Hi, we need a bench autosampler for liquid chromatography: a gantry robot that draws samples from microplates with a syringe, injects them into the valve and washes its needle. The buyers are contract labs that run it day and night and do their own repairs with hand tools. They also rearrange their benches, so plate store, valve and wash must be able to move along the machine. We expect 400 a year.

It has to hold at least ten standard plates (127.76 x 85.48 mm), including deep-well ones 44 mm high, closed against dust while they wait. The needle should get 35 mm below the top of a well and go through sealing film without bending. The labs use 100 microlitre gas-tight syringes with a 60 mm scale and a fixed gauge 22 needle, 51 mm long; allow 25 N on the plunger. Changing one shouldn't take over five minutes. The valve is the usual six-port stainless type with 10-32 ports and an 18 mm neck; it turns 60 degrees and wants 1.3 N m. Wash the needle inside and out, with two solvents. A run across the full 700 mm of sideways needle travel should take 2.5 s at most.

Keep it within 960 mm wide, 700 deep and 720 high, with everything that moves at its worst place, but not counting the hand terminal that hangs at the left end. It should weigh no more than 22 kg ready to run. Power comes from an outside adapter, 36 V and 120 W. The terminal's stop key must cut the drives with no software involved, and a power cut must not drive the needle into the bench. It lives indoors, with the odd solvent drip.

**Design reasoning**

**What the brief asks of the structure**

The forces are small and the levers are long. I allow 2.2 kg for the head with its syringe, 1.2 kg for the arm and about 4 kg for all that moves sideways. The worst case is a stuck needle pulled up at full reach.

**1. Plates wait in drawers, and the head opens them**

Twelve plates on an open deck, three rows of four, would need 512 x 256 mm and leave every plate uncovered all night. Two stacks of three closed drawers, two plates each, take 324 mm between the legs, with the gap between them.

- The drawer pitch is 63 mm. Tray and rail take 13.6 and the roof's ribs 5, so 44.4 mm stays clear for a deep-well plate.
- Six drawer motors would mean six more cables and repairs. Instead a magnet in the needle guide's heel takes a steel button on the drawer, and the Y axis pulls it out by up to 225 mm. A magnetic catch of about 4 N holds it shut.

**2. The whole arm slides, so the drawers are free for loading**

A fixed arm with a travelling head would stand about 300 mm out over the drawers at all times. A sliding arm parks over and behind the beam, and leaves them clear once the screen is lifted off. The price is depth behind the beam and a moment on the bracket.

- The beam is a closed extrusion, 80 x 90 mm, with one slot high in its rear face. A hooked bracket comes out of the slot and reaches over the top, so drips from above do not fall on rail and belt.
- Weight at full reach: 2.2 kg x 9.81 x 0.34 m + 1.2 kg x 9.81 x 0.15 m = 9 N m at the bracket's seat.
- Stuck needle: the Z drive's peak of 78 N, less 10 N for the slide's weight, x 0.36 m adds 24 N m. The total is about 33 N m; I design for 34.
- Four M5 screws at 6 N m clamp with about 24 kN. On a seat 9.4 mm high the joint opens at 24 kN x 9.4 mm / 6 = 38 N m. That is enough only at full preload: a torque wrench can leave a quarter less, and at 18 kN the joint opens at 28 N m. The seat must become higher, or the Z motor's peak current be limited.
- The two Y blocks stand 36 mm apart. The same case gives about 31 N m / 0.036 m = 860 N on each, and the weight and pull add 50 N on the front one, so they are preloaded profile-rail blocks, not plain bushes.

**3. One belt drive for X, Y and Z**

The same small motor straight on a 16-tooth pulley would give 0.016 N m / 7.64 mm = 2 N, too little to lift the slide. Through 23:1 it gives 0.016 x 23 x 0.8 / 0.00764 = 39 N, and 417 mm/s at 12,000 rpm. All three axes use this gearmotor, so a lab keeps one spare.

- The 9 mm belt is rated for 81 N, against a peak of 78 N. It runs at 40 N a strand.
- That tension puts 80 N on the pulley. A cage with a bearing on each side takes 40 N at each, and keeps the pull off the gear head.
- X and Y belts are tensioned by one pull screw each; the Z idler slides in slots.
- Rubber buffers end each axis. On X, 4 kg at 400 mm/s with 78 N still pushing compresses a 90 N/mm buffer by 3.7 mm of its 5.5. The motor's rotor, whose inertia counts 23² = 529 times at the pulley, has still to be added to this sum.

**4. A guide that holds the needle at its tip**

A free needle of 0.72 mm with a 0.41 mm bore, 51 mm long, buckles at π²EI/4L² = 2 N. Guided at the tip it bears about eight times that. A sprung foot therefore hangs on two sliding rods, lands on the plate and steers the tip. It gives way by 41 mm, and the needle comes out 40.3 mm below it.

**5. Plunger and syringe change**

A 10 W motor turns a 2 mm lead screw through a 2:1 belt: 0.032 N m x 2π / 0.002 m x 0.3 = 30 N. A short rail takes the plunger's moment off the screw. The syringe sits in an adapter held by magnets and two dowels; one thumb screw frees the plunger. A set screw on the plunger's stem needs a key, so a lab does well to keep a second adapter loaded.

**6. Modules hook under the beam anywhere**

Bolts in tapped holes would fix the layout. Nuts in a T-slot would have to come in from the ends, past the legs. Instead, two grooves under the beam take a claw in front and a loose jaw behind, drawn tight by one M5 screw from the rear. Legs, stacks, wash station and valve drive share eight of these clamps.

Labs will also run the machine with its stacks taken off. With the left leg close beside the stack, the head at the far left would then tip with 7.5 N m against 9.5 N m from beam and legs, which is too near. So this leg is clamped 100 mm further out: the head tips with 7.5 - 4 x 9.81 x 0.1 = 3.6 N m, and beam and legs hold more than 9.5.

**7. Valve and wash**

A 150:1 gearmotor gives 1.5 N m and turns the valve through a slotted coupling. A funnel with a 3.6 mm mouth in port 1 catches a needle that comes 1.4 mm aside. The wash block has two solvent wells and a waste well. In each solvent well a liner of 3 mm bore, fed from below, wets 39.5 mm of the needle.

**8. Stop, power cut and cables**

The stop key breaks the coil supply of two relays in series, and each alone takes 36 V off the drives. Another relay shorts the Z motor whenever power is off, so the slide sinks slowly onto its buffer with the needle 4 mm over the bench. A brake would hold it, but adds weight to the arm and one more part to fail. Still, whoever presses the key may have a hand under the needle, so the Z drive must get a brake that a spring closes, for more than 10 N x 7.64 mm = 0.08 N m at the pulley. Beside the pulley the head is full, so it must grow taller, by 72 mm at most; how much has to be worked out. Four stacked flat foils, 1.2 mm thick together, roll in beam and arm at radii of 13 and 15 mm; a ribbon serves the slide at 10 mm.

**Making, at 400 a year**

- *Extruded 6063:* beam, arm, legs, head housing and cover, drawer housings, valve case, bracket, claws and jaws. Grooves, screw ports and dovetails come with the section; sawing, milling and drilling finish it.
- *Milled 6061:* caps, carriage, saddle, slide, cages and plates. Inner corners are rounded for the cutter.
- *Laser-cut sheet:* rear panels, stack backs and trays in 5052; cable guard and wash plate in stainless.
- *Milled acetal:* latch and rod guides, which slide dry. *PTFE:* wash block and liners, against solvents.
- *Turned stainless:* drawer buttons, bushes and coupling.
- *Bought:* rails, gearmotors, belts, bearings, syringe, valve, solenoids and connectors.

**Assembly and service**

1. Build the X drive on the bench, belt included, and slide it into the beam.
2. Fit end caps, tension the belt, then fit boards and rear panels. The boards' leads have slack, so a board can be drawn out and unplugged.
3. Set the beam on its legs and tighten the clamps.
4. Hang the stacks, wash station and valve drive, then the terminal's bracket.
5. Slide the Y drive into the arm, close it, tension the belt and screw the bracket to the carriage.
6. Build the head, locate it on two pins with three screws, then fit slide and cover.

**Check against the brief**

- Plates: met for number, twelve in closed drawers. Over a deep-well plate 44.4 mm leaves only 0.4, which the tolerances of housing, rail and tray can use up; they have to be summed, and the drawer pitch raised to suit.
- Needle depth of 35 mm: met, 40.3 mm.
- Film without bending: to be tested.
- Plunger 25 N: 30 N by calculation; the screw's friction is to be tested.
- Syringe change in five minutes: to be tested.
- Valve 1.3 N m: met, 1.5 N m.
- Wash inside and out with two solvents: provided; carry-over to be tested.
- 700 mm in 2.5 s: met by calculation, 1.8 s at 400 mm/s, with the terminal's bracket swung out of the head's way.
- Width: met, 828 mm over the beam and about 943 with a corner of the terminal's bracket pointing straight out, its worst place, of 960 allowed.
- Depth: met, about 630 mm over both ends of the arm's travel, which leaves 70 for the screen. Height: met, 648 mm, which leaves 72 for a taller head with the brake.
- Mass: the budget by module is 17.4 kg and a count by piece nearer 19.2 kg, both under 22 but without screen and brake, for which 2.8 kg are left; to be weighed.
- 36 V, 120 W: met at rated load, where X, Y, Z and plunger draw 2.5 A, the solenoids 0.3 and the boards about 0.2, together 3.0 of 3.3. The valve motor's 0.7 A on top, or even one axis at its peak of 1.4 A while the rest run, would exceed it, and the 36 V rail behind the fuse is meant for 2.8 A at most, so the controller must turn the valve while the axes stand, and keep the sum of all currents within 2.8 A.
- Stop without software: provided by the relay circuit; to be tested.
- Power cut: met by the buffer, which stops the needle 4 mm over the bench; the brake's hold, and the sinking speed if it slips, are to be tested.
- Hands kept safe from the needle: missed until brake and screen are worked out.
- Movable modules: met, the clamps' grooves run the beam's whole 800 mm.
- Running day and night: not shown; the life of motors, gear heads, belts and foils has to be worked out for the labs' daily runs, then tested.
- Solvent drips: kept off rail and belt, but acetonitrile attacks the head's acrylic pane, which must become glass.
- Repairs with hand tools: met for motors, belts and boards, but pressed and glued pieces are changed as units, and for a new X belt or X motor the whole X drive has to come out of the beam's end.

Weak spots: the bracket's joint has about a tenth in hand in the stuck-needle case at full preload, and can open at less. The needle moves in the open, without a guard. It needs a clear lift-off screen in front and at the sides, with a switch in the stop key's loop; its sides have to clear the terminal's bracket. How it is held, and how thick it can be within the mass that is left, has to be worked out. The model that follows has neither screen nor brake; no machine goes to a lab without both. The beam's slot is open at the rear, without a seal.

design.py (build123d, millimetres) builds the pieces and their assembly, and ends with product, the parts list, where each made piece names the folder of its shop programs. Its other words: bodies: what moves as one, the first standing still; joins: how the copies of a body hold; joints: a tree, each at 0 in the pose drawn; stops: copies that meet at the end of a range; couples: gears, screws, belts and cables; springs: their two ends; cables: drawn only; order: each copy with the way it comes from, and how far; show: about six seconds of the product at work; beside: lies by the product; yearly: how many are made in a year; spec: the ratings, loads, sizes and flows of such a product; drives: what moves each axis; tools: tool points with their payload; unit: two parts of one bought reducer or screw. Part 1 of 6:

FILE: design.py
"""Gantry autosampler: X beam, Y arm, Z head with syringe, two drawer stacks, valve drive and wash station."""

import math

from build123d import *


# ---- threads and screw heads ----
PITCH = {2: 0.4, 2.5: 0.45, 3: 0.5, 4: 0.7, 5: 0.8, 8: 1.25, 10: 1.5, 12: 1.5}
CORE = {2: 1.6, 2.5: 2.05, 3: 2.5, 4: 3.3, 5: 4.2, 8: 6.8, 10: 8.5, 12: 10.5}  # tap drills
CLEAR = {2: 2.4, 2.5: 2.9, 3: 3.4, 4: 4.5, 5: 5.5}
CAP_HEAD = {2: (3.8, 2, 1.5), 2.5: (4.5, 2.5, 2), 3: (5.5, 3, 2.5), 4: (7, 4, 3), 5: (8.5, 5, 4)}  # ISO 4762: across, high, key
BUTTON_HEAD = {2.5: (4.7, 1.4, 1.5), 3: (5.7, 1.65, 2), 4: (7.6, 2.2, 2.5), 5: (9.5, 2.75, 3)}  # ISO 7380
FLAT_HEAD = {3: (6.72, 1.86, 2), 4: (8.96, 2.48, 2.5), 5: (11.2, 3.1, 3)}  # ISO 10642
SPOT = {2: 4.2, 2.5: 4.9, 3: 6.1, 4: 7.6, 5: 9.2}  # counterbores
LEAD_IN, TIGHT = 0.3, 0.02  # the mouth of a fit; how far under size a press fit is reamed
RIB_PITCH, RIB_W, RIB_FLOOR, RIB_DEEP = 3, 2.6, 0.2, 0.3  # fine ribs of all the extruded skins
PORT_R, PORT_IN, PORT_DEEP, PORT_OPEN, PORT_REACH = 3.8, 5.5, 10, 60, 7  # M4 screw ports of the extrusions, open over 60 degrees

HEAD_X = -86
X_TRAVEL, X_LEFT = 700, -333.5
Y_TRAVEL, Y_BACK = 240, 3
Z_TRAVEL = 222
PLUNGER_TRAVEL, GUIDE_TRAVEL, LOCK_TRAVEL, DRAWER_TRAVEL, VALVE_TURN = 60, 41, 1, 225, 60

# ---- beam: y from its front face, z from its underside ----
WIDTH, HEIGHT = 828, 648
BEAM_Z, BEAM_D, BEAM_H, BEAM_WALL = 228, 80, 90, 3
BEAM_BEVEL, BEAM_EDGE = 3, 1.5
END_CAP_T = 14
BEAM_L = WIDTH - 2 * END_CAP_T
SLOT_Z = (61.5, 78)  # carriage slot in the rear face
DECK_Z = (29.5, 31.5)  # deck between boards and drive
BAY_Y = 74.5  # inside of the thick rear wall
PANEL_T, PANEL_Z, PANEL_SEAM = 1.5, (2.5, 44), -188
PANEL_Y = BEAM_D - PANEL_T
LAND_Y, GROOVE_W, GROOVE_DEEP, GROOVE_SLOPE = (29, 67), 6, 3.5, 0.5  # dovetail land under the beam
BEAM_PORTS = [(y, z) for y in (PORT_IN, BEAM_D - PORT_IN) for z in (PORT_IN, BEAM_H - PORT_IN)]
X_RAIL_Y, X_RAIL_Z, X_RAIL_L = 11, 72.5, 798
NUT_BAR_W, NUT_BAR_T, NUT_BAR_Y = 8, 3, 8.5  # in the T-slot behind the rail
X_RAIL_SCREWS = [-387.5 + 25 * k for k in (0, 3, 6, 9, 14, 17, 20, 23, 26, 29, 31)]
X_DRIVE_Y, X_DRIVE_Z, X_END = 50.8, 43.5, 386  # the motor stands on the deck, just inside the right cap
CAP_POCKET_Y, CAP_POCKET_Z, CAP_POCKET_DEEP = (4, 42), (17, 59), 10  # the cables pass the deck here

BOARD_T, BOARD_TOP, BOARD_Y = 1.6, 15.7, (3.5, 78.3)
CPU_BOARD_X, MOTOR_BOARD_X = (-389, -198), (-182, 160)
BAY_Z = (11.5, 29.3)
SOCKET_Z = 22
BEAM_PLUGS = {"link out": (-208, 58), "link in": (-174, 58), "x sensor": (132, 58), "x motor": (150, 56)}  # a board that is drawn out by 35 has its plugs in the open
FLAT_PLUGS_X, FLAT_PLUGS_Y = (-145, -128, -111, -94), 55
DSUB = {9: (25, 16.92), 15: (33.3, 25.25), 25: (47.1, 38.96)}  # IEC 60807-3: between the screw locks, width inside a male shell
DSUB_H, DSUB_R, DSUB_LEAN = 8.36, 2.6, 10  # inside a male shell
DSUB_SOCKET, DSUB_SHELL, DSUB_CUT_OUT = -0.23, 0.4, 1.52  # from there to the outside of a socket, of a male shell, and to the rear-mount cut-out of 11.4
DSUB_DEEP, DSUB_FOOT = 12.7, 9.52  # its body, and the two screws that hold it to the board, behind the panel
SERIAL_X, INTERFACE_1_X, INTERFACE_2_X = -368, -105, -153
AUX_X = (70, 130)  # sockets of wash station and valve drive
MODULAR_X, MODULAR_W, MODULAR_H = (-320.5, -342), 16, 13
MODULAR_DEEP, MODULAR_PROUD, MODULAR_PEGS, MODULAR_PEG_HOLE = 16.7, 0.5, (11.43, 6.13), 3.25  # 8P8C; its pegs: apart, and behind the panel
MODULAR_TABS, MODULAR_TAB_HOLE = (15.54, 3.08), 1.6  # the two tabs of its shield, likewise
POWER_X, POWER_D, POWER_PEGS, POWER_PEG_HOLE = -255, 14, (11, 11), 2.4
BOARD_BLOCK_AT, BOARD_BLOCK_W, BOARD_BLOCK_L = (-241.5, 23), 6, 10  # ties the processor board to its panel beside the power socket
LAMP_AT, BUZZER_AT, BUZZER_W = (-271, 18), (-283.5, 19), 7.5
PANEL_ROWS = (6.5, 40)
CPU_PANEL_SCREWS = [(x, z) for x in (-368, -288, -208) for z in PANEL_ROWS] + [(-193, 23)]
MOTOR_PANEL_SCREWS = [(x, z) for x in (-168, -43, 100, 240, 380) for z in PANEL_ROWS] + [(8 - 20 * k, 33.5) for k in range(5)]

# ---- profile rails: width, height, hole pitch, height over the block, gap; block width, length, hole grid, thread ----
RAIL = {12: (12, 8, 25, 13, 3), 9: (9, 6.5, 20, 10, 2), 7: (7, 4.8, 15, 8, 1.5)}
RAIL_SINK = {12: 4.5, 9: 3.5}
BLOCK = {12: (27, 34.7, 15, 20, 3), 9: (20, 39.9, 16, 15, 3), 7: (17, 30.8, 13, 12, 2)}
SHORT_BLOCK = {9: (20, 28.9, 10, 15, 3), 7: (17, 22.5, 8, 12, 2)}
BLOCK_THREAD = {12: 3.5, 9: 3, 7: 2.5}  # every screw stops 0.5 short of it

# ---- ways of the flat cables to the head: four foils of 8 ways at 1 mm lie on one another ----
FLAT_W, FOIL_T = 9, 0.3
FLAT_T, FLAT_R = len(FLAT_PLUGS_X) * FOIL_T, 3.7
FLAT_BEAM_Y, FLAT_HOOK_X, FLAT_SADDLE_Y, FLAT_ARM_X, FLAT_ARM_Z = 22.5, 1.5, 40, -30, (14.2, 44)
FLAT_GROOVE_W, FLAT_GROOVE_DEEP = FLAT_W + 1, 2
SLIDE_RIBBON_X, SLIDE_RIBBON_T, SLIDE_RIBBON_LOW = -20, 0.8, 331  # 10 ways at 1 mm, from the head board to the slide
LEAD_GROOVE_W = 6.6

# ---- the belt drive that X, Y and Z share, measured along the shaft from the gear head's face ----
MOTOR_D, MOTOR_L = 22, 70  # encoder, motor and planetary stage lie along the link, behind a right-angle head
MOTOR_AT = -MOTOR_D / 2
MOTOR_SHAFT, MOTOR_FLAT, MOTOR_FLAT_L = 5, 2, 9
GEAR_RATIO, MOTOR_RPM, MOTOR_NM, GEAR_EFFICIENCY = 23, 12000, 0.016, 0.8
STAND = 12  # from the sides and the end of a gear head to its axis
MOTOR_FEET, MOTOR_FEET_AT, MOTOR_END_AT, MOTOR_THREAD = 8, -9, -15, 7  # two M3 holes in each side of the gear head, and two in its end
HTD_3M, GT2 = (3, 0.8, 0.38, 1.25, 2), (2, 0.38, 0.25, 0.75, 1.1)  # pitch; back and land from the pitch line; depth and width of a tooth's groove
BELT_PITCH, BELT_BACK, BELT_LAND, BELT_GROOVE_DEEP, BELT_GROOVE_W = HTD_3M
BELT_W, BELT_STRETCH = 9, 0.0013  # under its tension of 40 N a strand; it is rated for a pull of 81 N, and the drive's peak is 78
PULLEY_TEETH, PULLEY_L, PULLEY_FACE, PULLEY_FLANGE_D, PULLEY_GAP = 16, 11, 10, 18, 0.4
PULLEY_R = PULLEY_TEETH * BELT_PITCH / (2 * math.pi)
BELT_R = PULLEY_R + BELT_BACK
CAGE_BEARING_OD, CAGE_T = 9, 3  # MR95: one on each side of the pulley takes 40 N of the belt's pull, which so stays off the gear head
CAGE_SEAT = CAGE_BEARING_OD + 0.03  # for retaining compound
CAGE_W, CAGE_ARM_W, CAGE_SCREWS = 23.6, 13, [(-9, 9), (9, 9)]
BELT_AT = CAGE_T + PULLEY_GAP + PULLEY_L / 2
CAGE_H = 2 * BELT_AT
IDLER_BORE, IDLER_RECESS_D, IDLER_RECESS, IDLER_SHIM = 6, 10, 1.5, (8, 2)  # the shim ring bears on the inner race only
IDLER_SEAT = PULLEY_L / 2 - IDLER_RECESS + IDLER_SHIM[1]  # from the belt's middle
IDLER_STAND, TAKE_UP = 14, 1.5  # X and Y: from the cap to the idler's axis, and how far the pull screw moves it either way
SLIDER_W, SLIDER_T, SLIDER_NOSE, SLIDER_WALL, SLIDER_BOSS = 20, 8, 6, (3.1, 10), (7, 4.5)
SLIDER_PINS, SLIDER_PIN_D, SLIDER_PIN_L, SLIDER_PIN_IN = 6.5, 4, 24, 7
SLIDER_PIN_AT = BELT_AT - IDLER_SEAT - SLIDER_T / 2
PULL_GRIP = 3.5
CLAMP_L, CLAMP_T, CLAMP_SCREW, CLAMP_EDGE, CLAMP_TEETH = 16, 4.5, 4, 2.6, 5
CLAMP_OFF = BELT_W / 2 + CLAMP_EDGE  # from the belt's middle to the clamp's screws
SENSOR_L, SENSOR_W, SENSOR_T, SENSOR_HOLE, SENSOR_SEAT = 14, 8, 4, 3.2, 2.2  # Hall switch; its hole lies this far from its middle
MAGNET_D, MAGNET_T, SMALL_MAGNET_D, SMALL_MAGNET_T, GLUE = 6, 3, 4, 2, 0.1
ADAPTER_MAGNET_D, HEEL_MAGNET_D, HEEL_MAGNET_T = 10, 8, 4
BUFFER, Z_BUFFER = (15, 12.6, 10), (10, 8.4, 8)  # across foot and tip, high; 90 and 49 N/mm
BUFFER_STUD, BUFFER_PLATE, BUFFER_SEAT_D = 6, 1.5, 16

# ---- X carriage and its bracket: x from the head's middle, y and z as the beam's ----
CARRIAGE_X, CARRIAGE_Y, CARRIAGE_H = (-60, 27), (24, 69.5), 27
X_BLOCKS, X_CLAMP = (-42.5, 9.5), -16
X_SENSOR_AT, X_LEAD_Y = (35, 72.5), 36
X_BUFFER_AT, X_BUFFER_SEAT = (56, 72.5), 4.5
HOOK_W, HOOK_Y, HOOK_Z, HOOK_R = 54, (66, 81.5, 92), (67, 77, 91.5, 100.5), 10
HOOK_SCREWS, HOOK_SEAT = (-21, -10.5, 10.5, 21), 82.5
GUARD_T, GUARD_GAP, GUARD_Y, GUARD_TOP, GUARD_SCREWS = 0.8, 1.5, 78, 91, [(-20, 86), (20, 86)]
FOIL_PLATE_H, FOIL_PLATE_T, FOIL_PLATE_Z, FOIL_PLATE_SCREW_X, FOIL_NOTCH_Y = 6, 1.5, 62.5, 23, 62

# ---- arm: x from the head's middle, z from its underside ----
ARM_Z, ARM_W, ARM_H, ARM_WALL, ARM_MOUTH = 321, 76, 54, 2.4, 56
ARM_Y, ARM_FRONT_T, ARM_REAR_T = (1, 310), 8, 5
ARM_PORTS = [(s * (ARM_W / 2 - PORT_IN), z) for s in (-1, 1) for z in (PORT_IN, ARM_H - PORT_IN)]
Y_RAIL_X, Y_RAIL_Z, Y_RAIL, Y_SHOULDER = -14, 45, (1.5, 312.5), (2, 1)
Y_RAIL_HOLES, Y_RAIL_SCREWS = range(20, 301, RAIL[9][2]), (40, 80, 140, 200, 260, 300)
Y_BLOCKS, Y_DRIVE_X, Y_DRIVE_Z = (22, 58), 11, 29  # two preloaded blocks in line; the drive's shaft points down
SADDLE_X, SADDLE_Y, Y_CLAMP = (-24.5, -3.5), (13, 67), 40
SADDLE_Z = (BEAM_Z + HOOK_Z[3] - ARM_Z, Y_RAIL_Z - RAIL[9][3])
SADDLE_LEDGE_Z, SADDLE_LEDGE_Y = (10.5, 13.5), 46
SADDLE_SCREWS = [(Y_RAIL_X + s * SHORT_BLOCK[9][3] / 2, y + t * SHORT_BLOCK[9][2] / 2) for y in Y_BLOCKS for s in (-1, 1) for t in (-1, 1)]
Y_SENSOR_AT, Y_LEAD_AT = (-11, 12), (0, 35.6)
Y_BUFFER_AT, Y_BUFFER_SEAT = (Y_RAIL_X, 25.5), 1.5
REAR_POCKET_X, REAR_POCKET_Z, REAR_POCKET_DEEP = (-25, -3), (16, 46), 3.2  # room for rail, block and buffer
PAD_SIDE_X = -9  # line of the screws beside the Z rail
HEAD_SCREWS, HEAD_PINS = [(PAD_SIDE_X, 45), (13, 45), (13, 6)], [(22, 44), (-18, 5)]
RIBBON_AT, RIBBON_SLOT, RIBBON_R = (-29.5, 34), (12, 14), 2.5
DOWEL_L = 12

# ---- head: x from its middle, z from the bench ----
HEAD_W, HEAD_Y, HEAD_BOTTOM, HEAD_CAP_T = 78, (-70, -7), 211, 5
HEAD_TOP = HEIGHT - HEAD_CAP_T
HEAD_FACE, HEAD_BEVEL_Y, HEAD_SEAM = 57, -56, -39
HEAD_BACK, HEAD_SIDE, HEAD_CORNER, COVER_WALL = 3, 2, 1, 2
HEAD_IN = HEAD_Y[1] - HEAD_BACK
COVER_LIP, COVER_PLAY = 35.4, 0.6  # play a side, before the coat
PAD_Y, PAD_X, PAD_TOP, PAD_TOP_X = -15, (-14, 7), 543, -4.2  # seat of the Z rail and the head board, cut back at the top for the motor
COVER_PORTS = [(-29, -61.5), (29, -61.5)]
WINDOW_W, WINDOW_Z, WINDOW_R, WINDOW_SCREW_Z = 44.5, (228, 423), 9, 225
PANE_W, PANE_T, PANE_Z = 50, 2, (216, 430)
SIDE_SLOT_Y, SIDE_SLOT_W, SIDE_SLOT_TOP, SIDE_KNOB_Z = -51.5, 5, 396, 308
Z_RAIL, Z_BLOCKS, Z_RAIL_SCREWS = (216, 536), (240, 290), (266, 326, 386, 446, 526)
Z_SENSOR_Z = 544.5
Z_DRIVE_X, Z_DRIVE_Y, Z_MOTOR_Z, Z_IDLER_Z = 18.8, HEAD_IN - STAND, HEAD_TOP - STAND, 280
Z_IDLER_X, Z_IDLER_SCREWS, Z_TAKE_UP, Z_IDLER_SINK = 28, (15, 26), 2, 1.5  # the idler's screws lie this far under it, sunk so that they clear the beam
Z_STOP_AT, Z_STOP_W, Z_STOP_L, Z_STOP_SCREWS = (16.25, -17), 10, 22, (11, 18.5)
Z_LUG_Y, Z_LUG_Z, Z_RESERVE = -14.5, (276, 284), 1  # the carrier's lug rests on the lower buffer, and ends its travel this far under the upper
Z_STOPS = (Z_LUG_Z[0] - Z_BUFFER[2], Z_LUG_Z[1] + Z_TRAVEL + Z_RESERVE + Z_BUFFER[2])
HEAD_BOARD_X, HEAD_BOARD_Z, HEAD_BOARD_SCREWS, HEAD_BOARD_GAP = (-36, -4.5), (557, 641), (562, 599, 636), 3  # above the slide's way
HEAD_PLUGS = {"slide": (-20, 601), "y motor": (-30.5, 603), "z motor": (-20, 623), "y sensor": (-30.5, 623), "z sensor": (PAD_SIDE_X, 581)}
HEAD_FLAT_X, HEAD_FLAT_Z = -27.5, (563, 572, 581, 590)

# ---- syringe slide: z from its own zero, which lies SLIDE_LIFT over the bench; the carrier's z as the head's ----
# Its travel ends on a buffer before the needle meets the bench
SLIDE_LIFT = 3
SLIDE_Y, SLIDE_Z, SLIDE_STEP = (-38, -32), (52.5, 293), 128
SLIDE_X, SLIDE_NECK = (-33, 32), 48
MAST_X, MAST_TOP = -14, 347  # the slide's left edge rises to take the ribbon
SLIDE_SCREWS = [(-7.5, 221.5), (-7.5, 287), (7.5, 287)]
CARRIER_W, CARRIER_Z, CARRIER_TAB, CARRIER_WING_Y, Z_MAGNET = 27, (220, 312), (-4.5, 322), -36, 318
Z_CLAMP = (Z_DRIVE_X + BELT_AT - CLAMP_OFF, CARRIER_Z[1] - CLAMP_L / 2)
CARRIER_Y = PAD_Y - RAIL[9][3]
NEEDLE_Y, NEEDLE_D, NEEDLE_L, NEEDLE_TIP = -55, 0.72, 51, 1  # gauge 22
BARREL_D, BARREL_L, BARREL_BORE, FLANGE_D, FLANGE_T = 7.6, 70, 1.5, 14, 2  # 100 microlitres over 60 mm
BARREL_Z = NEEDLE_TIP + NEEDLE_L
FLANGE_Z = BARREL_Z + BARREL_L
ADAPTER_W, ADAPTER_Z, ADAPTER_FACE, ADAPTER_LEDGE = 38, (57, 136), -48, -57
FLANGE_RING, FLANGE_RING_GAP = (7, 2), 1.7  # an O-ring, squeezed 15%, presses the flange on its ledge with about 25 N
ADAPTER_LEDGES = [(57, 64), (FLANGE_Z - 4, FLANGE_Z), (FLANGE_Z + FLANGE_T + FLANGE_RING_GAP, FLANGE_Z + 6)]
ADAPTER_PINS = [(-10.5, 132), (10.5, 132)]
ADAPTER_MAGNETS = [(11, 122), (-11, 72)]
LATCH_AT, LATCH_D, LATCH_LEAN = (-9, 91), 20, 10
LATCH_HUB_D, LATCH_PIN_R, LATCH_TURN = 10, 4.5, 90  # a pin in the hub's notch stops it shut and open
HOLDER_W, HOLDER_Y, HOLDER_Z = 15, (-61.5, -48.5), (141, 164)
BUSHING_H, BUSHING_LEFT = 10, -10
PLUNGER_RAIL_X, PLUNGER_RAIL, PLUNGER_RAIL_SCREWS, PLUNGER_BLOCK_Z = -16.5, (173.5, 257.5), (178, 208, 253), 185.5
PLUNGER_PLATE_T, PLUNGER_ARM_T, PLUNGER_ARM_TOP, BUSHING_SCREW_Y = 6, 3, 178, -55
SCREW_Y, SCREW_D, SCREW_LEAD, SCREW_Z, NUT_D = -44.5, 5, 2, (HOLDER_Z[1], 280.5), 10
BEARING_BORE, BEARING_OD, BEARING_W = 4, 9, 4  # 684
BEARING_SEAT = BEARING_OD + 0.05  # for retaining compound
GEAR_BLOCK_Z, GEAR_BLOCK_SCREWS, SHELF_T = (258, 268), (-8, -15), 3.5
GEAR_GROOVE_DEEP, GEAR_GROOVE_PLAY, GEAR_SCREW_SINK = 1, 0.2, 2  # the block seats on the groove's upper flank, which squares the lead screw to the rail; the lower flank is clear
PLUNGER_MOTOR_AT, PLUNGER_MOTOR_D, PLUNGER_MOTOR_L, PLUNGER_MOTOR_PCD = (19, -49.5), 22, 38, 15
PLUNGER_TEETH, PLUNGER_PULLEY_Z, PULLEY_HUB_L, PLUNGER_FACE, PLUNGER_FLANGE = (12, 24), 269, 5.5, 4, 0.75
PLUNGER_TAKE_UP = (-1.5, 0.75)  # the motor slides in to take the belt, and out to tension it
SOLENOID_X, SOLENOID_H, SOLENOID_T, SOLENOID_SCREWS = (-29, -11), 21, 14, [(-25.5, 155), (-25.5, 169)]
LOCK_PIN_D, LOCK_PAD_T, LOCK_GAP = 2.5, 1.5, 0.6  # the pad meets the rod with 0.4 of the stroke left

# ---- needle guide ----
ROD_X, ROD_Y, ROD_D, ROD_Z = 18, -28.5, 3, (4, 173)
ROD_THREAD, YOKE_HOLE = 5, 2.2  # M2 in each rod's upper end; the screw's hole is a close one, and leaves the rod a seat
BAR_X, BAR_Y, BAR_SCREW_X = (-26.5, 21.5), (-32, -25), 10
LOWER_BAR_Z, UPPER_BAR_Z, YOKE_H = (52, 66), (157, 167), 8
LOWER_BAR_SCREW_Z, UPPER_BAR_SCREW_Z = sum(LOWER_BAR_Z) / 2, sum(UPPER_BAR_Z) / 2
TONGUE_W, TONGUE_Z, TONGUE_SLIT = 7.6, (48.5, 51), 1.2  # the upper needle guide; the foot closes round it
FOOT_Z, FOOT_BACK, NOSE_D, NOSE_Z = (4, 11), -17, 10, 0.3  # the heel meets a drawer's button 2 before the end of Y
HEEL_X, HEEL_W, HEEL_T = 16.5, 10, 5
HEEL_Z = FOOT_Z[0] + HEEL_W / 2
BOBBIN_D, BOBBIN_WAIST, BOBBIN_BORE, BOBBIN_L, BOBBIN_FLANGE, CORD_D = 6.2, 4.4, 3.1, 4, 1, 1.1
YOKE_MID = UPPER_BAR_Z[1] + YOKE_H / 2

# ---- legs and clamps ----
LEG_X, LEG_W, LEG_Y, LEG_WALL = (-227, 248), 28, (17, 79), 2.5
LEG_PORTS = (36, 46, 66)
SOLE_W, SOLE_Y, SOLE_T = 30, (-165, 116), 10
CLAW_W, CLAW_H, CLAW_Y, CLAW_SCREWS, CLAW_SINK = 22, 19, (22, 65.5), LEG_PORTS[:2], 8
JAW_Y, JAW_SCREW_Z, TOOTH_H, TOOTH_W, JAW_TOOTH_W = (67, 74), -9, 3, 4, 3.4  # at 4 N m on its screw the jaw bears 120 MPa
CUP_D, CUP_T, LEG_SPACER_L = 14, 3.2, 6  # cup washer of the jaw's screw; in a leg a spacer brings it out
HANG_Z = BEAM_Z - CLAW_H

# ---- drawer stacks: y from a housing's front, z from its underside ----
STACK_X, STACK_Y, STACK_W, STACK_L, DRAWER_PITCH, STACK_WALL = (-33, 137.5), -9, 152, 292, 63, 1.7
STACK_CLAW_X, STACK_RIB, STACK_TONGUE_X = 47.5, 5, 62  # 44.4 stay clear under the ribs, for a deep-well plate of 44
STACK_SCREWS = [(x, CLAW_SCREWS[0] - STACK_Y) for x in (-STACK_CLAW_X, STACK_CLAW_X)]  # draw each housing up to the next, in the threads that the top one has for its claws
DOVETAIL_W, DOVETAIL_H, DOVETAIL_LAND, DOVETAIL_PLAY = 5.6, 2.2, 0.4, (0.7, 0.3)  # 45 degrees; play a side and at the floor, before the coat
KEEPER_GAP = 0.3
STACK_PORTS = [(s * (STACK_W / 2 - 4.5), z) for s in (-1, 1) for z in (4.5, DRAWER_PITCH - 4.5)]
STACK_BACK_T = 2
FRONT_W, FRONT_T, FRONT_GAP = 153, 6, 0.8
BUTTON_X, BUTTON_Z, BUTTON_D, BUSH_D, BUTTON_PROUD = 59, 19.5, (14, 10), (10, 7), 1
NUT_SHANK, NUT_EDGE, NUT_SINK = FRONT_T - 0.3, 0.4, 0.8
DRAWER_BLOCKS, DRAWER_PAD, DRAWER_SINK = (17.4, 49), 4.1, 2.1
DRAWER_RAIL_Y, TRAY_SCREWS = (2, 286), (28, 103, 266, 178)  # the last one's head is the plates' rear stop
TRAY_T, TRAY_R, TRAY_W, TRAY_SIDE, TRAY_FRONT, TRAY_STOP = 1.5, 1.5, 131, 11, 15, 7.5
TRAY_SIDE_Y = (8, 276)
TRAY_Z = DRAWER_PAD + RAIL[7][3]
TRAY_END = DRAWER_BLOCKS[1] + BLOCK[7][1] / 2 + DRAWER_TRAVEL
PLATE_L, PLATE_W, PLATE_H, WELL_PITCH = 127.76, 85.48, 14.35, 9  # ANSI/SLAS microplate
PLATE_Y = (46.2, 132)
TRAY_WINDOW, TRAY_WINDOW_R, TRAY_WINDOWS = (42, 58), 6, [(x, y) for x in (-33, 33) for y in (*PLATE_Y, 230)]

# ---- valve drive: y from its front face, z from the valve's axis ----
VALVE_X, VALVE_Y, VALVE_DROP = 351, -7, 60
CASE_W, CASE_L, CASE_WALL, CASE_ROOF = 83, 130, 3, 6
CASE_Z = (VALVE_DROP - CASE_W, VALVE_DROP)
BULKHEAD_T, BULKHEAD_Y, CASE_BACK_T = 8, (0, 21), 6
CASE_TOP_SCREW_X, CASE_SIDE_SCREW_Z = 28.5, 35
MOUTH_CUT, MOUTH_R, MOUTH_PLAY = 0.5, 3.2, 0.2  # both mouths are milled to size for the plates
TIE_SCREWS = [(s * 23.5, z) for s in (-1, 1) for z in (-12.5, 42)]
VALVE_RODS, VALVE_ROD_D, VALVE_ROD_L = [(-25, 28), (25, 28)], 5, 60
COLLAR_D, COLLAR_L, COLLAR_SCREW_X, NECK_D = 32, 30, 12.5, 18
VALVE_RING_D, VALVE_D, VALVE_RING_L, VALVE_FACE, VALVE_NOSE, VALVE_PORT = 36, 33, 14, -72, -88, -77
VALVE_MOTOR_D, VALVE_MOTOR_L, VALVE_MOTOR_PCD, VALVE_MOTOR_PILOT, VALVE_SHAFT = 32, 75, 26, 16, 6
COUPLING_D, COUPLING_Y, COUPLING_SCREW_Y, TANG_W, TANG_L = 15, (8.5, 20.5), 17, 3, 4
STATOR_SCREW_X, STATOR_SCREW_GRIP = 12.5, 6
FUNNEL_D, FUNNEL_L, FUNNEL_MOUTH, FUNNEL_DEEP, FUNNEL_BORE, FUNNEL_SUNK = 4.8, 6, 3.6, 3.5, 0.8, 0.2  # in port 1, 10-32 UNF; it finds a needle that comes 1.4 aside
PORT_THREAD, PORT_FLOOR, SPIGOT_D, SPIGOT_END = 7, 12.5, 2.9, 8  # the funnel's spigot presses the seal into the port's cone, with 1 of thread left to take up wear
NEEDLE_SEAL_D, NEEDLE_SEAL_BORE, NEEDLE_SEAL_SQUEEZE = 3, 0.7, 0.04  # PTFE, 0.02 tight on the needle, and pressed with 4 MPa
TUBE_NUT = (4.8, 6.35, 4, 1.7)  # thread, across the flats, head, bore
LINE_NUT_HEAD, LINE_NUT_REACH, FERRULE_D, FERRULE_L = 8, 14, (2.2, 3.8), 5  # the long nut on the column's line
LOOP_OUT = 18  # the sample loop stands this far before the valve
VALVE_SENSOR_Z, GLAND_Z, GROMMET_Z, GROMMET_D = 16, 25, 36, 12.5

# ---- wash station: x from its middle ----
WASH_X = 288
HANGER_T, HANGER_Y, HANGER_SCREWS = 8, (22, 66), (30, 58)
WASH_BAR_W, WASH_BAR_Y, WASH_BAR_Z = 30, (-72, 70), (111, 119)
WASH_W, WASH_Y, WASH_Z, WASH_BEVEL = 33, (-165, -50), (95, 121), 4
WELLS, WASTE_WELL, WELL_D, WELL_DEEP, WASTE_DEEP = (-84, -108.5), -125, 15, 8, 16  # two wells for solvent, one for waste
GUTTER_Z, GUTTER_PLUG_L = 114.5, 4  # a cross hole leads what runs over to the waste well
LINER_D, LINER_BORE, LINER_MOUTH, LINER_TOP, LINER_PLAY = 8, 3, 4.6, 116.5, 0.1  # full to its rim, 0.8 under the guide's nose, it wets 39.5 of the needle
LINER_RING, LINER_GROOVE, LINER_RING_Z = (5.5, 1.5), (5.6, 2), 110  # squeezed 17%, it fills 71% of its groove
DRAIN_THREAD, DRAIN_THREAD_L, DRAIN_D = 8, 10, 5  # its bore of 3 passes twenty times what both feeds bring
WASH_KNOBS = (-63.5, -152)
VALVE_PLATE_Y, VALVE_PLATE_Z, VALVE_PLATE_T = (-126, -56), 58, 2
WASH_POSTS, WASH_VALVE_D, WASH_VALVE_L, WASH_VALVE_SCREW, WASH_OUTLET_L = [(-11.5, -121), (11.5, -72)], 19, 40, 7.4, 5
CLIP_AT, CLIP_T, CLIP_OUT, CLIP_DROP, MODULE_CABLE_D = (-7.5, -61), 1.2, 8.5, 3.7, 5

# ---- terminal bracket ----
POST_AT, POST_D, POST_L = (-WIDTH / 2 + END_CAP_T / 2, 22), 10, 14
SWING, TILT = -19, -38
SWING_BAR, SWING_BAR_L, WAVE_T = 10, (-6, 56), 0.5
CRADLE_X, CRADLE_Y, CRADLE_Z, LUG_T, LUG_X = (-4, 57), (-13, 45), (7.5, 12), 7, (0, 49)

WAY = {"+X": (1, 0, 0), "-X": (-1, 0, 0), "+Y": (0, 1, 0), "-Y": (0, -1, 0), "+Z": (0, 0, 1), "-Z": (0, 0, -1)}
HANGING = (Align.CENTER, Align.CENTER, Align.MAX)
STANDING = (Align.CENTER, Align.CENTER, Align.MIN)


# ======== features ========
def facing(way, point, x_dir=None):
    """A place on a face that looks that way."""
    return Location(Plane(point, x_dir=WAY[x_dir] if x_dir else None, z_dir=WAY[way]))


def on(way, *points):
    return Locations(*[facing(way, p) for p in points])


def both(half):
    return (-half, half)


def block(x, y, z, mode=Mode.ADD):
    with Locations((sum(x) / 2, sum(y) / 2, sum(z) / 2)):
        Box(abs(x[1] - x[0]), abs(y[1] - y[0]), abs(z[1] - z[0]), mode=mode)


def disc(d, z0, z1, mode=Mode.ADD):
    with Locations((0, 0, (z0 + z1) / 2)):
        Cylinder(d / 2, abs(z1 - z0), mode=mode)


def bore(d, depth, lead=0):
    Cylinder(d / 2, depth, align=HANGING, mode=Mode.SUBTRACT)
    if lead:
        Cone(d / 2, d / 2 + lead, lead, align=HANGING, mode=Mode.SUBTRACT)


def tap(d, depth):
    """A blind thread, with the tap drill's hole under it."""
    bore(d, depth)
    bore(CORE[d], depth + 1.7 * PITCH[d])


def counterbore(d, depth, sink):
    bore(CLEAR[d], depth)
    bore(SPOT[d], sink)


def countersink(d, depth):
    bore(CLEAR[d], depth, lead=(FLAT_HEAD[d][0] - CLEAR[d]) / 2)


def ribs(a, b, first, count):
    """The grooves between the ribs along the side a to b of an anticlockwise outline."""
    along = (Vector(b) - Vector(a)).normalized()
    inward = Vector(-along.Y, along.X)
    groove = ((-RIB_W / 2, 0), (-RIB_FLOOR / 2, RIB_DEEP), (RIB_FLOOR / 2, RIB_DEEP), (RIB_W / 2, 0))
    spots = [Vector(a) + along * (first + k * RIB_PITCH + s) + inward * h for k in range(count) for s, h in groove]
    return [a, *[(p.X, p.Y) for p in spots], b]


def mirrored(half):
    """An anticlockwise outline from its right half."""
    return half + [(-x, y) for x, y in half[::-1] if x]


def outline(points, mode=Mode.ADD):
    Polygon(*points, align=None, mode=mode)


def patch(x, y, mode=Mode.ADD):
    with Locations((sum(x) / 2, sum(y) / 2)):
        Rectangle(abs(x[1] - x[0]), abs(y[1] - y[0]), mode=mode)


def bosses(centres, r=PORT_R):
    with Locations(*centres):
        Circle(r)


def ports(centres, ways):
    """Screw ports, each open in that direction."""
    half = PORT_REACH * math.tan(math.radians(PORT_OPEN / 2))
    with Locations(*[Pos(*centre) * Rot(0, 0, way) for centre, way in zip(centres, ways)]):
        Circle(CORE[4] / 2, mode=Mode.SUBTRACT)
        outline([(0, 0), (PORT_REACH, -half), (PORT_REACH, half)], Mode.SUBTRACT)


INWARD = (45, -45, 135, -135)  # from the four corners of a section


def bevelled(x, y, top, bottom):
    """A rectangle with its upper and lower corners bevelled."""
    (x0, x1), (y0, y1) = x, y
    return [(x0 + bottom, y0), (x1 - bottom, y0), (x1, y0 + bottom), (x1, y1 - top), (x1 - top, y1), (x0 + top, y1), (x0, y1 - top), (x0, y0 + bottom)]


def rounded_pocket(way, point, size, r, depth, x_dir):
    with BuildSketch(Plane(point, x_dir=WAY[x_dir], z_dir=WAY[way])) as pocket:
        RectangleRounded(*size, r)
    extrude(pocket.sketch, amount=-depth, mode=Mode.SUBTRACT)


def sensor_seat(way, point, x_dir, thread):
    """A pocket that sinks a Hall switch, with its screw's thread."""
    rounded_pocket(way, point, (SENSOR_L + 3, SENSOR_W + 3), 3.5, SENSOR_T, x_dir)
    with Locations(facing(way, point, x_dir) * Pos(SENSOR_HOLE, 0, -SENSOR_T)):
        thread()


def slider_seat(idler, t):
    """In a cap that is t thick: the two dowels on which an idler's slider runs, and its pull screw in the belt's plane."""
    with Locations(*[idler * facing("+X", (-IDLER_STAND, y, SLIDER_PIN_AT)) for y in both(SLIDER_PINS)]):
        bore(SLIDER_PIN_D - TIGHT, SLIDER_PIN_IN + 1, LEAD_IN)
    with Locations(idler * facing("+X", (-IDLER_STAND, 0, BELT_AT))):
        bore(SLIDER_BOSS[0] + 1.5, SLIDER_BOSS[1])
        bore(CLEAR[3], t)
    if sink := t - SLIDER_BOSS[1] - PULL_GRIP:
        with Locations(idler * facing("-X", (-IDLER_STAND - t, 0, BELT_AT))):
            bore(SPOT[3], sink)


def buffer_seat(sink):
    bore(BUFFER_SEAT_D, sink)
    tap(4, sink + BUFFER_STUD + 1.1)


# ======== beam ========
def beam_section():
    front, rear = LAND_Y
    undercut = GROOVE_DEEP * GROOVE_SLOPE
    with BuildSketch() as section:
        outline([(BEAM_EDGE, 0), (front - GROOVE_W, 0), (front - GROOVE_W, GROOVE_DEEP), (front + undercut, GROOVE_DEEP), (front, 0),
                 (rear, 0), (rear - undercut, GROOVE_DEEP), (rear + GROOVE_W, GROOVE_DEEP - 1), (rear + GROOVE_W, 0),
                 (BEAM_D - BEAM_EDGE, 0), (BEAM_D, BEAM_EDGE), (BEAM_D, PANEL_Z[0]), (PANEL_Y, PANEL_Z[0]), (PANEL_Y, PANEL_Z[1]), (BEAM_D, PANEL_Z[1]), (BEAM_D, BEAM_H - BEAM_BEVEL),
                 *ribs((BEAM_D - BEAM_BEVEL, BEAM_H), (BEAM_BEVEL, BEAM_H), 2.5, 24),
                 *ribs((0, BEAM_H - BEAM_BEVEL), (0, 35), 4, 16), *ribs((0, 21), (0, BEAM_EDGE), 2, 6)])
        outline([(BEAM_WALL, BEAM_WALL), (20, BEAM_WALL), (20, 6), (34, 6), (34, BEAM_WALL), (62, BEAM_WALL), (62, 6), (BAY_Y, 6), (BAY_Y, DECK_Z[0]), (BEAM_WALL, DECK_Z[0])], Mode.SUBTRACT)
        outline([(BEAM_WALL, DECK_Z[1]), (BAY_Y, DECK_Z[1]), (BAY_Y, PANEL_Z[1] + 2), (BEAM_D - BEAM_WALL, PANEL_Z[1] + 4), (BEAM_D - BEAM_WALL, BEAM_H - BEAM_WALL), (BEAM_WALL, BEAM_H - BEAM_WALL)], Mode.SUBTRACT)
        patch((BEAM_WALL, 6), (BOARD_TOP - BOARD_T - 2.2, BOARD_TOP + 2.2))  # card guide
        patch((BEAM_WALL, 6), (BOARD_TOP - BOARD_T - 0.2, BOARD_TOP + 0.2), Mode.SUBTRACT)
        patch((BEAM_WALL, X_RAIL_Y), (X_RAIL_Z - 8, BEAM_H - BEAM_WALL))  # T-slot and shoulder of the rail
        patch((X_RAIL_Y, X_RAIL_Y + 1.5), (X_RAIL_Z - 8, X_RAIL_Z - RAIL[12][0] / 2 - 0.1))
        patch((BEAM_WALL, NUT_BAR_Y), (X_RAIL_Z - NUT_BAR_W / 2 - 0.3, X_RAIL_Z + NUT_BAR_W / 2 + 0.3), Mode.SUBTRACT)
        patch((NUT_BAR_Y, X_RAIL_Y), (X_RAIL_Z - 2, X_RAIL_Z + 2), Mode.SUBTRACT)
        patch((BEAM_D - PORT_IN - PORT_R, BAY_Y), (6, PORT_IN + PORT_R))
        patch((BEAM_WALL, PORT_IN + PORT_R), (BEAM_WALL, PORT_IN + PORT_R))
        patch((BEAM_D - PORT_IN - PORT_R, BEAM_D - BEAM_WALL), (BEAM_H - PORT_IN - PORT_R, BEAM_H - BEAM_WALL))
        ports(BEAM_PORTS, (45, -15, 135, -135))
    return section.sketch


X_FEET = [(X_END + s, X_DRIVE_Y + MOTOR_FEET_AT) for s in both(MOTOR_FEET)]


def make_beam():
    with BuildPart() as beam:
        extrude(Plane.YZ * beam_section(), amount=BEAM_L / 2, both=True)
        block(both(BEAM_L / 2), (BEAM_D - BEAM_WALL, BEAM_D), SLOT_Z, Mode.SUBTRACT)
        for x0, x1 in (CPU_BOARD_X, MOTOR_BOARD_X):  # the boards go in through these bays
            rounded_pocket("+Y", ((x0 + x1) / 2, PANEL_Y, sum(BAY_Z) / 2), (x1 - x0 + 4, BAY_Z[1] - BAY_Z[0]), 3.2, PANEL_Y - BAY_Y, "+X")
        screws = CPU_PANEL_SCREWS + MOTOR_PANEL_SCREWS
        with on("+Y", *[(x, PANEL_Y, z) for x, z in screws if z > BAY_Z[0]]):
            bore(3, PANEL_Y - BAY_Y)
        with on("+Y", *[(x, PANEL_Y, z) for x, z in screws if z < BAY_Z[0]]):
            tap(3, 6)
        for way, x in (("+X", BEAM_L / 2), ("-X", -BEAM_L / 2)):
            with on(way, *[(x, y, z) for y, z in BEAM_PORTS]):
                bore(4, PORT_DEEP + 1.5)
        with on("-Z", *[(x, y, 0) for x, y in X_FEET]):  # a driver reaches the drive's screws through the floor
            counterbore(3, DECK_Z[1], BAY_Z[0])
    return beam.part


def end_cap(side):
    """An end of the beam, with its inner face on x = 0; side: -1 left, 1 right."""
    inner, outer = ("-X", "+X")[::side]
    with BuildPart() as cap:
        with BuildSketch(Plane.YZ):
            outline(bevelled((0, BEAM_D), (0, BEAM_H), BEAM_BEVEL, BEAM_EDGE))
        extrude(amount=side * END_CAP_T)
        chamfer(cap.faces().sort_by(Axis.X)[-(side > 0)].edges(), 1)
        rounded_pocket(inner, (0, sum(CAP_POCKET_Y) / 2, sum(CAP_POCKET_Z) / 2), [b - a for a, b in (CAP_POCKET_Y, CAP_POCKET_Z)], 3.5, CAP_POCKET_DEEP, "+Y")
        with on(outer, *[(side * END_CAP_T, y, z) for y, z in BEAM_PORTS]):
            counterbore(4, END_CAP_T, 4)
        with on(inner, (0, *X_BUFFER_AT)):
            buffer_seat(X_BUFFER_SEAT)
        if side > 0:  # the head finds its home at this end, far from the terminal's bracket
            sensor_seat(inner, (0, *X_SENSOR_AT), "-Y", lambda: tap(3, 5))
            rounded_pocket(inner, (0, X_LEAD_Y, 63), (LEAD_GROOVE_W, 18), 3.2, SENSOR_T, "+Y")  # way of the switch's lead
        else:
            slider_seat(facing("+Y", (IDLER_STAND, X_DRIVE_Y, X_DRIVE_Z), "+X"), END_CAP_T)
            with on("-Z", (-END_CAP_T / 2, POST_AT[1], 0)):
                tap(5, 12.5)
    return cap.part


def make_left_cap():
    return end_cap(-1)


def make_right_cap():
    return end_cap(1)


def make_nut_bar():
    with BuildPart() as bar:
        Box(X_RAIL_L, NUT_BAR_W, NUT_BAR_T, align=HANGING)
        with on("+Z", *[(x, 0, 0) for x in X_RAIL_SCREWS]):
            bore(3, NUT_BAR_T)
    return bar.part


def dsub_outline(pins, grow):
    """The D of a D-sub shell, grown from the inside of a male one."""
    lean = math.radians(DSUB_LEAN)
    h, r = DSUB_H / 2 + grow, DSUB_R + grow
    top = DSUB[pins][1] / 2 - DSUB_R + r * math.tan(math.pi / 4 + lean / 2)
    with BuildSketch() as shell:
        outline(mirrored([(top - 2 * h * math.tan(lean), -h), (top, h)]))
        fillet(shell.vertices(), r)
    return shell.sketch


CPU_DSUBS, MOTOR_DSUBS = [(9, SERIAL_X)], [(25, INTERFACE_2_X), (15, INTERFACE_1_X), *[(15, x) for x in AUX_X]]


def panel_blank(x, screws, dsubs):
    """A rear panel seen from inside the beam."""
    with BuildSketch() as blank:
        patch((x[0] + 0.2, x[1] - 0.2), (PANEL_Z[0] + 0.25, PANEL_Z[1] - 0.25))
        with Locations(*screws):
            Circle(CLEAR[3] / 2, mode=Mode.SUBTRACT)
        for pins, at in dsubs:
            with Locations((at, SOCKET_Z)):
                add(dsub_outline(pins, DSUB_CUT_OUT), mode=Mode.SUBTRACT)
                with GridLocations(DSUB[pins][0], 1, 2, 1):
                    Circle(1.6, mode=Mode.SUBTRACT)
    return blank.sketch


def make_cpu_panel():
    with BuildPart() as panel:
        with BuildSketch():
            add(panel_blank((-BEAM_L / 2, PANEL_SEAM), CPU_PANEL_SCREWS + [BOARD_BLOCK_AT], CPU_DSUBS))
            with Locations(*[(x, BOARD_TOP + MODULAR_H / 2) for x in MODULAR_X]):
                Rectangle(MODULAR_W + 0.6, MODULAR_H + 0.6, mode=Mode.SUBTRACT)
            with Locations((POWER_X, SOCKET_Z)):
                Circle(POWER_D / 2 + 0.3, mode=Mode.SUBTRACT)
            with Locations(LAMP_AT):
                Circle(1.6, mode=Mode.SUBTRACT)
            with Locations(BUZZER_AT):
                Rectangle(BUZZER_W, BUZZER_W, mode=Mode.SUBTRACT)
        extrude(amount=PANEL_T)
    return panel.part


def make_motor_panel():
    with BuildPart() as panel:
        extrude(panel_blank((PANEL_SEAM, BEAM_L / 2), MOTOR_PANEL_SCREWS, MOTOR_DSUBS), amount=PANEL_T)
    return panel.part


def dsub_feet(dsubs):
    return [(x + s, PANEL_Y - DSUB_FOOT) for pins, x in dsubs for s in both(DSUB[pins][0] / 2)]


def pegs(x, pattern):
    return [(x + s, PANEL_Y - pattern[1]) for s in both(pattern[0] / 2)]


BOARD_BLOCK_SCREW = (BOARD_BLOCK_AT[0], PANEL_Y - BOARD_BLOCK_L + BOARD_BLOCK_W / 2)
CPU_BOARD_SCREWS, MOTOR_BOARD_SCREWS = [*dsub_feet(CPU_DSUBS), BOARD_BLOCK_SCREW], dsub_feet(MOTOR_DSUBS)


def bare_board(x, holes):
    """holes: their places, by diameter."""
    with BuildPart() as board:
        block(x, BOARD_Y, (0, BOARD_T))
        for d, places in holes.items():
            with on("+Z", *[(*place, BOARD_T) for place in places]):
                bore(d, BOARD_T)
    return board.part


def make_cpu_board():
    jacks = {d: [peg for x in MODULAR_X for peg in pegs(x, pattern)] for d, pattern in ((MODULAR_PEG_HOLE, MODULAR_PEGS), (MODULAR_TAB_HOLE, MODULAR_TABS))}
    return bare_board(CPU_BOARD_X, {3.2: CPU_BOARD_SCREWS, POWER_PEG_HOLE: pegs(POWER_X, POWER_PEGS), **jacks})

def make_motor_board():
    return bare_board(MOTOR_BOARD_X, {3.2: MOTOR_BOARD_SCREWS})


def make_head_board():
    """Its length lies along y; the holes are on x = 0."""
    with BuildPart() as board:
        block([x - PAD_SIDE_X for x in HEAD_BOARD_X], [z - HEAD_BOARD_Z[0] for z in HEAD_BOARD_Z], (0, BOARD_T))
        with on("+Z", *[(0, z - HEAD_BOARD_Z[0], BOARD_T) for z in HEAD_BOARD_SCREWS]):
            bore(3.2, BOARD_T)
    return board.part


# ======== legs and clamps ========
def leg_section():
    (front, rear), half, edge = LEG_Y, LEG_W / 2, 2
    with BuildSketch() as section:
        outline([*ribs((edge - half, front), (half - edge, front), 3, 7), *ribs((half, front + edge), (half, rear - edge), 3.5, 18),
                 (half - edge, rear), (edge - half, rear), *ribs((-half, rear - edge), (-half, front + edge), 3.5, 18)])
        patch(both(half - LEG_WALL), (front + LEG_WALL, rear - LEG_WALL), Mode.SUBTRACT)
        patch(both(1), (front + LEG_WALL, rear - LEG_WALL))  # web that carries the screw ports
        bosses([(0, y) for y in LEG_PORTS])
        ports([(0, y) for y in LEG_PORTS], (0, 180, 0))
    return section.sketch


def make_leg():
    """Its top lies on z = 0."""
    length = BEAM_Z - SOLE_T
    with BuildPart() as leg:
        extrude(leg_section(), amount=-length)
        with BuildSketch():  # room for claw and jaw
            with Locations((0, sum(LEG_Y) / 2)):
                SlotOverall(LEG_Y[1] - LEG_Y[0] - 2 * LEG_WALL + 0.6, 12, rotation=90)
        extrude(amount=-CLAW_H, mode=Mode.SUBTRACT)
        with on("+Y", (0, LEG_Y[1], JAW_SCREW_Z)):
            bore(11, LEG_WALL + 1)
        with on("+Z", *[(0, y, -CLAW_H) for y in CLAW_SCREWS]):
            bore(4, PORT_DEEP + 1)
        with on("-Z", *[(0, y, -length) for y in LEG_PORTS[::2]]):
            bore(4, PORT_DEEP + 2)
    return leg.part


def make_sole():
    with BuildPart() as sole:
        with BuildSketch():
            outline(bevelled(both(SOLE_W / 2), SOLE_Y, 2, 2))
        extrude(amount=SOLE_T)
        chamfer(sole.faces().sort_by(Axis.Z)[-1].edges(), 1)
        with on("-Z", *[(0, y, 0) for y in LEG_PORTS[::2]]):
            counterbore(4, SOLE_T, 4.5)
    return sole.part


def claw_section():
    (front, rear), land = CLAW_Y, LAND_Y[0]
    with BuildSketch() as section:
        outline([(front, -CLAW_H), (rear, -CLAW_H), (rear, 0), (land, 0), (land + TOOTH_H * GROOVE_SLOPE, TOOTH_H), (land - TOOTH_W, TOOTH_H), (land - TOOTH_W, 0), (front, 0)])
    return section.sketch


def make_claw():
    """The fixed half of a mounting clamp; the beam lies on z = 0."""
    with BuildPart() as claw:
        extrude(Plane.YZ * claw_section(), amount=CLAW_W / 2, both=True)
        rounded_pocket("-Y", (0, CLAW_Y[0], -6), (13, 17), 2.2, 1.5, "+X")
        with on("+Z", *[(0, y, 0) for y in CLAW_SCREWS]):
            counterbore(4, CLAW_H, CLAW_SINK)
        with on("+Y", (0, CLAW_Y[1], JAW_SCREW_Z)):
            tap(5, 10)
    return claw.part


def jaw_section():
    (front, rear), land, low = JAW_Y, LAND_Y[1], 0.5 - CLAW_H
    with BuildSketch() as section:
        outline([(CLAW_Y[1], low), (rear, low), (rear, -0.3), (land + JAW_TOOTH_W, -0.3), (land + JAW_TOOTH_W, TOOTH_H - 0.6), (land - (TOOTH_H - 0.6) * GROOVE_SLOPE, TOOTH_H - 0.6),
                 (front, 0), (front, low + 3), (CLAW_Y[1], low + 3)])
        fillet(section.vertices().filter_by(lambda v: abs(v.X - land - JAW_TOOTH_W) < 0.01).sort_by(Axis.Y)[0], 1)
    return section.sketch


def make_jaw():
    """It rocks on its heel against the claw, and its tooth draws the clamp up."""
    with BuildPart() as jaw:
        extrude(Plane.YZ * jaw_section(), amount=CLAW_W / 2, both=True)
        with on("+Y", (0, JAW_Y[1], JAW_SCREW_Z)):
            bore(CLEAR[5], JAW_Y[1] - JAW_Y[0])
    return jaw.part


# ======== belt drive of X, Y and Z ========
def make_pulley_cage():
    """Stands on the gear head at z = 0, and holds a ball bearing on each side of the pulley; the belt leaves to -y."""
    half, arm = CAGE_W / 2, CAGE_ARM_W / 2
    with BuildPart() as cage:
        block(both(half), both(half), (0, CAGE_T))
        block(both(arm), (PULLEY_FLANGE_D / 2 + 0.3, half), (CAGE_T, CAGE_H))
        block(both(arm), (0, half), (CAGE_H - CAGE_T, CAGE_H))
        disc(CAGE_ARM_W, CAGE_H - CAGE_T, CAGE_H)
        with Locations(facing("+Z", (0, 0, CAGE_H)), facing("-Z", (0, 0, 0))):
            bore(CAGE_SEAT, CAGE_T, LEAD_IN)
        with on("+Z", *[(x, y, CAGE_T) for x, y in CAGE_SCREWS]):
            bore(CLEAR[2.5], CAGE_T)
    return cage.part


def make_idler_slider():
    """Runs on two dowels of the cap, which lies to -x; the pull screw draws its boss in the belt's plane. The idler's shim stands on z = 0."""
    rear, (wall, high), (boss, boss_l) = TAKE_UP - IDLER_STAND, SLIDER_WALL, SLIDER_BOSS
    with BuildPart() as slider:
        block((rear, SLIDER_NOSE), both(SLIDER_W / 2), (-SLIDER_T, 0))
        block((rear, rear + wall), both(SLIDER_W / 2), (0, high))
        with on("-X", (rear - boss_l, 0, IDLER_SEAT)):
            disc(boss, -boss_l, 0)
            bore(3, boss_l + wall)
        for y, play in zip(both(SLIDER_PINS), (0.03, 0.1)):  # one hole guides, and the other leaves room for the dowels' pitch
            with on("-X", (rear, y, -SLIDER_T / 2)):
                bore(SLIDER_PIN_D + play, SLIDER_NOSE - rear, 0.5)
        with on("-Z", (0, 0, -SLIDER_T)):
            countersink(3, SLIDER_T)
    return slider.part


Z_IDLER_SEAT_X = Z_DRIVE_X + BELT_AT + IDLER_SEAT
Z_BLADE_T = HEAD_W / 2 - HEAD_SIDE - Z_IDLER_SEAT_X


def make_z_idler_bracket():
    """Slides in the corner of the head's back and side walls; the motor lies to +x, the back wall to +y, and the idler's shim stands on z = 0."""
    end, corner, foot, screws = -Z_IDLER_SCREWS[1] - 5, HEAD_CORNER + 0.2, 8, Z_IDLER_SEAT_X - Z_IDLER_X
    with BuildPart() as bracket:
        block((end, 6), (-6, STAND - corner), (-Z_BLADE_T, 0))
        block((end, 6), (0, STAND), (corner - Z_BLADE_T, 0))
        block((end, -PULLEY_FLANGE_D / 2 - 1), (STAND - foot, STAND), (0, screws + 5))
        with on("-Z", (0, 0, -Z_BLADE_T)):
            countersink(3, Z_BLADE_T)
        with on("+Y", *[(-x, STAND, screws) for x in Z_IDLER_SCREWS]):
            bore(3, foot)
    return bracket.part


STUD_L, STUD_PLAY, STUD_HEAD_D, STUD_HEAD_T = IDLER_SHIM[1] + PULLEY_L - 2 * IDLER_RECESS + 0.1, 0.04, 8, 1.2


def make_idler_stud():
    """Its slot holds it while its screw is tightened."""
    top = STUD_L + STUD_HEAD_T
    with BuildPart() as stud:
        disc(IDLER_BORE - STUD_PLAY, 0, STUD_L)
        chamfer(stud.edges().sort_by(Axis.Z)[0], 0.2)
        disc(STUD_HEAD_D, STUD_L, top)
        block(both(STUD_HEAD_D), both(0.6), (top - 0.7, top), Mode.SUBTRACT)
        with on("+Z", (0, 0, top)):
            bore(3, top)
    return stud.part


def make_belt_clamp():
    """Its seat lies on z = 0; the belt runs along x, with its teeth in the grooves."""
    edge, outer, web = CLAMP_EDGE - 0.6, CLAMP_EDGE + BELT_W, BELT_BACK + BELT_LAND
    with BuildPart() as clamp:
        block(both(CLAMP_L / 2), (-CLAMP_EDGE, outer), (-CLAMP_T, 0))
        block(both(CLAMP_L / 2), (edge - 0.3, outer), (-web, 0), Mode.SUBTRACT)
        with BuildSketch():
            with Locations((0, edge + BELT_W)):
                with GridLocations(BELT_PITCH, 1, CLAMP_TEETH, 1):
                    SlotOverall(2 * BELT_W, BELT_GROOVE_W + 0.1, rotation=90)
        extrude(amount=-web - BELT_GROOVE_DEEP, mode=Mode.SUBTRACT)
        with on("+Z", *[(x, 0, 0) for x in both(CLAMP_SCREW)]):
            bore(CLEAR[2.5], CLAMP_T)
    return clamp.part


# ======== X carriage ========
X_BLOCK_SCREWS = [(b + s * BLOCK[12][2] / 2, X_RAIL_Z + t * BLOCK[12][3] / 2) for b in X_BLOCKS for s in (-1, 1) for t in (-1, 1)]
X_BLOCK_SEAT, X_BLOCK_SPOT = CARRIAGE_Y[0] + 17, 6.5  # under the heads of the blocks' screws; their counterbores, DIN 974
X_SPOT_OPEN, X_SPOT_OPEN_DEEP = 4.2, 1.1
X_CLAMP_Y = X_DRIVE_Y + BELT_AT + CLAMP_OFF


def make_carriage():
    (front, rear), low, high = CARRIAGE_Y, X_RAIL_Z - CARRIAGE_H / 2, X_RAIL_Z + CARRIAGE_H / 2
    seat = X_DRIVE_Z + BELT_R
    with BuildPart() as carriage:
        block(CARRIAGE_X, CARRIAGE_Y, (low, high))
        block((X_CLAMP - CLAMP_L / 2, X_CLAMP + CLAMP_L / 2), (X_CLAMP_Y - CLAMP_EDGE - BELT_W, rear), (seat, low))  # seat of the belt clamp
        rounded_pocket("+Y", (0, rear, sum(HOOK_Z[:2]) / 2), (HOOK_W + 7, HOOK_Z[1] - HOOK_Z[0] + 0.2), 3.2, rear - HOOK_Y[0], "+X")
        rounded_pocket("+Z", (sum(X_BLOCKS) / 2, 35, high), (26, 14), 6.5, 22, "+X")  # lightening
        rounded_pocket("-Z", (FLAT_HOOK_X, rear, low), (FLAT_GROOVE_W + 4, 2 * (rear - FOIL_NOTCH_Y)), 2.2, HOOK_Z[0] - low, "+X")  # the flat cable rises to the hook here
        with on("+Y", *[(x, rear, FOIL_PLATE_Z) for x in both(FOIL_PLATE_SCREW_X)]):
            tap(2.5, 5.5)
        with on("+Y", *[(x, rear, z) for x, z in X_BLOCK_SCREWS]):
            bore(CLEAR[3], rear - front)
            bore(X_BLOCK_SPOT, rear - X_BLOCK_SEAT)
        for x, z in X_BLOCK_SCREWS:  # opens each counterbore to the top or the underside, where its wall would be a skin
            way, face = ("+Z", high) if z > X_RAIL_Z else ("-Z", low)
            rounded_pocket(way, (x, rear, face), (X_SPOT_OPEN, 2 * (rear - X_BLOCK_SEAT) + X_SPOT_OPEN), 2.05, X_SPOT_OPEN_DEEP, "+X")
        with on("+Y", (-46, rear, X_RAIL_Z)):  # reaches the rail's screws
            bore(5.2, rear - front)
        with on("+Y", *[(x, HOOK_Y[0], sum(HOOK_Z[:2]) / 2) for x in HOOK_SCREWS]):
            tap(5, 15)
        with on("-Z", *[(X_CLAMP + s, X_CLAMP_Y, seat) for s in both(CLAMP_SCREW)]):
            tap(2.5, 6.5)
        with on("+X", (CARRIAGE_X[1], X_SENSOR_AT[0] + SENSOR_HOLE, X_SENSOR_AT[1])):
            bore(MAGNET_D + GLUE, MAGNET_T)
    return carriage.part


def make_foil_plate():
    """Keeps the flat cable in the carriage's notch, clear of the beam's slot."""
    with BuildPart() as plate:
        with BuildSketch():
            RectangleRounded(HOOK_W, FOIL_PLATE_H, 1)
            with GridLocations(2 * FOIL_PLATE_SCREW_X, 1, 2, 1):
                Circle(CLEAR[2.5] / 2, mode=Mode.SUBTRACT)
        extrude(amount=FOIL_PLATE_T)
    return plate.part


def hook_section():
    (tip, inner, outer), (low, lip, deck, top) = HOOK_Y, HOOK_Z
    with BuildSketch() as section:
        outline([(tip, low), (outer, low), (outer, top), (SADDLE_Y[0], top), (SADDLE_Y[0], deck), (inner, deck), (inner, lip), (tip, lip)])
        fillet(section.vertices().filter_by(lambda v: (v.X, v.Y) == (outer, low)), HOOK_R)
        fillet(section.vertices().filter_by(lambda v: (v.X, v.Y) == (outer, top)), 4)
        fillet(section.vertices().filter_by(lambda v: v.X == inner), 1)
        chamfer(section.vertices().filter_by(lambda v: v.X == tip), LEAD_IN)
    return section.sketch


HOOK_SINK = 4
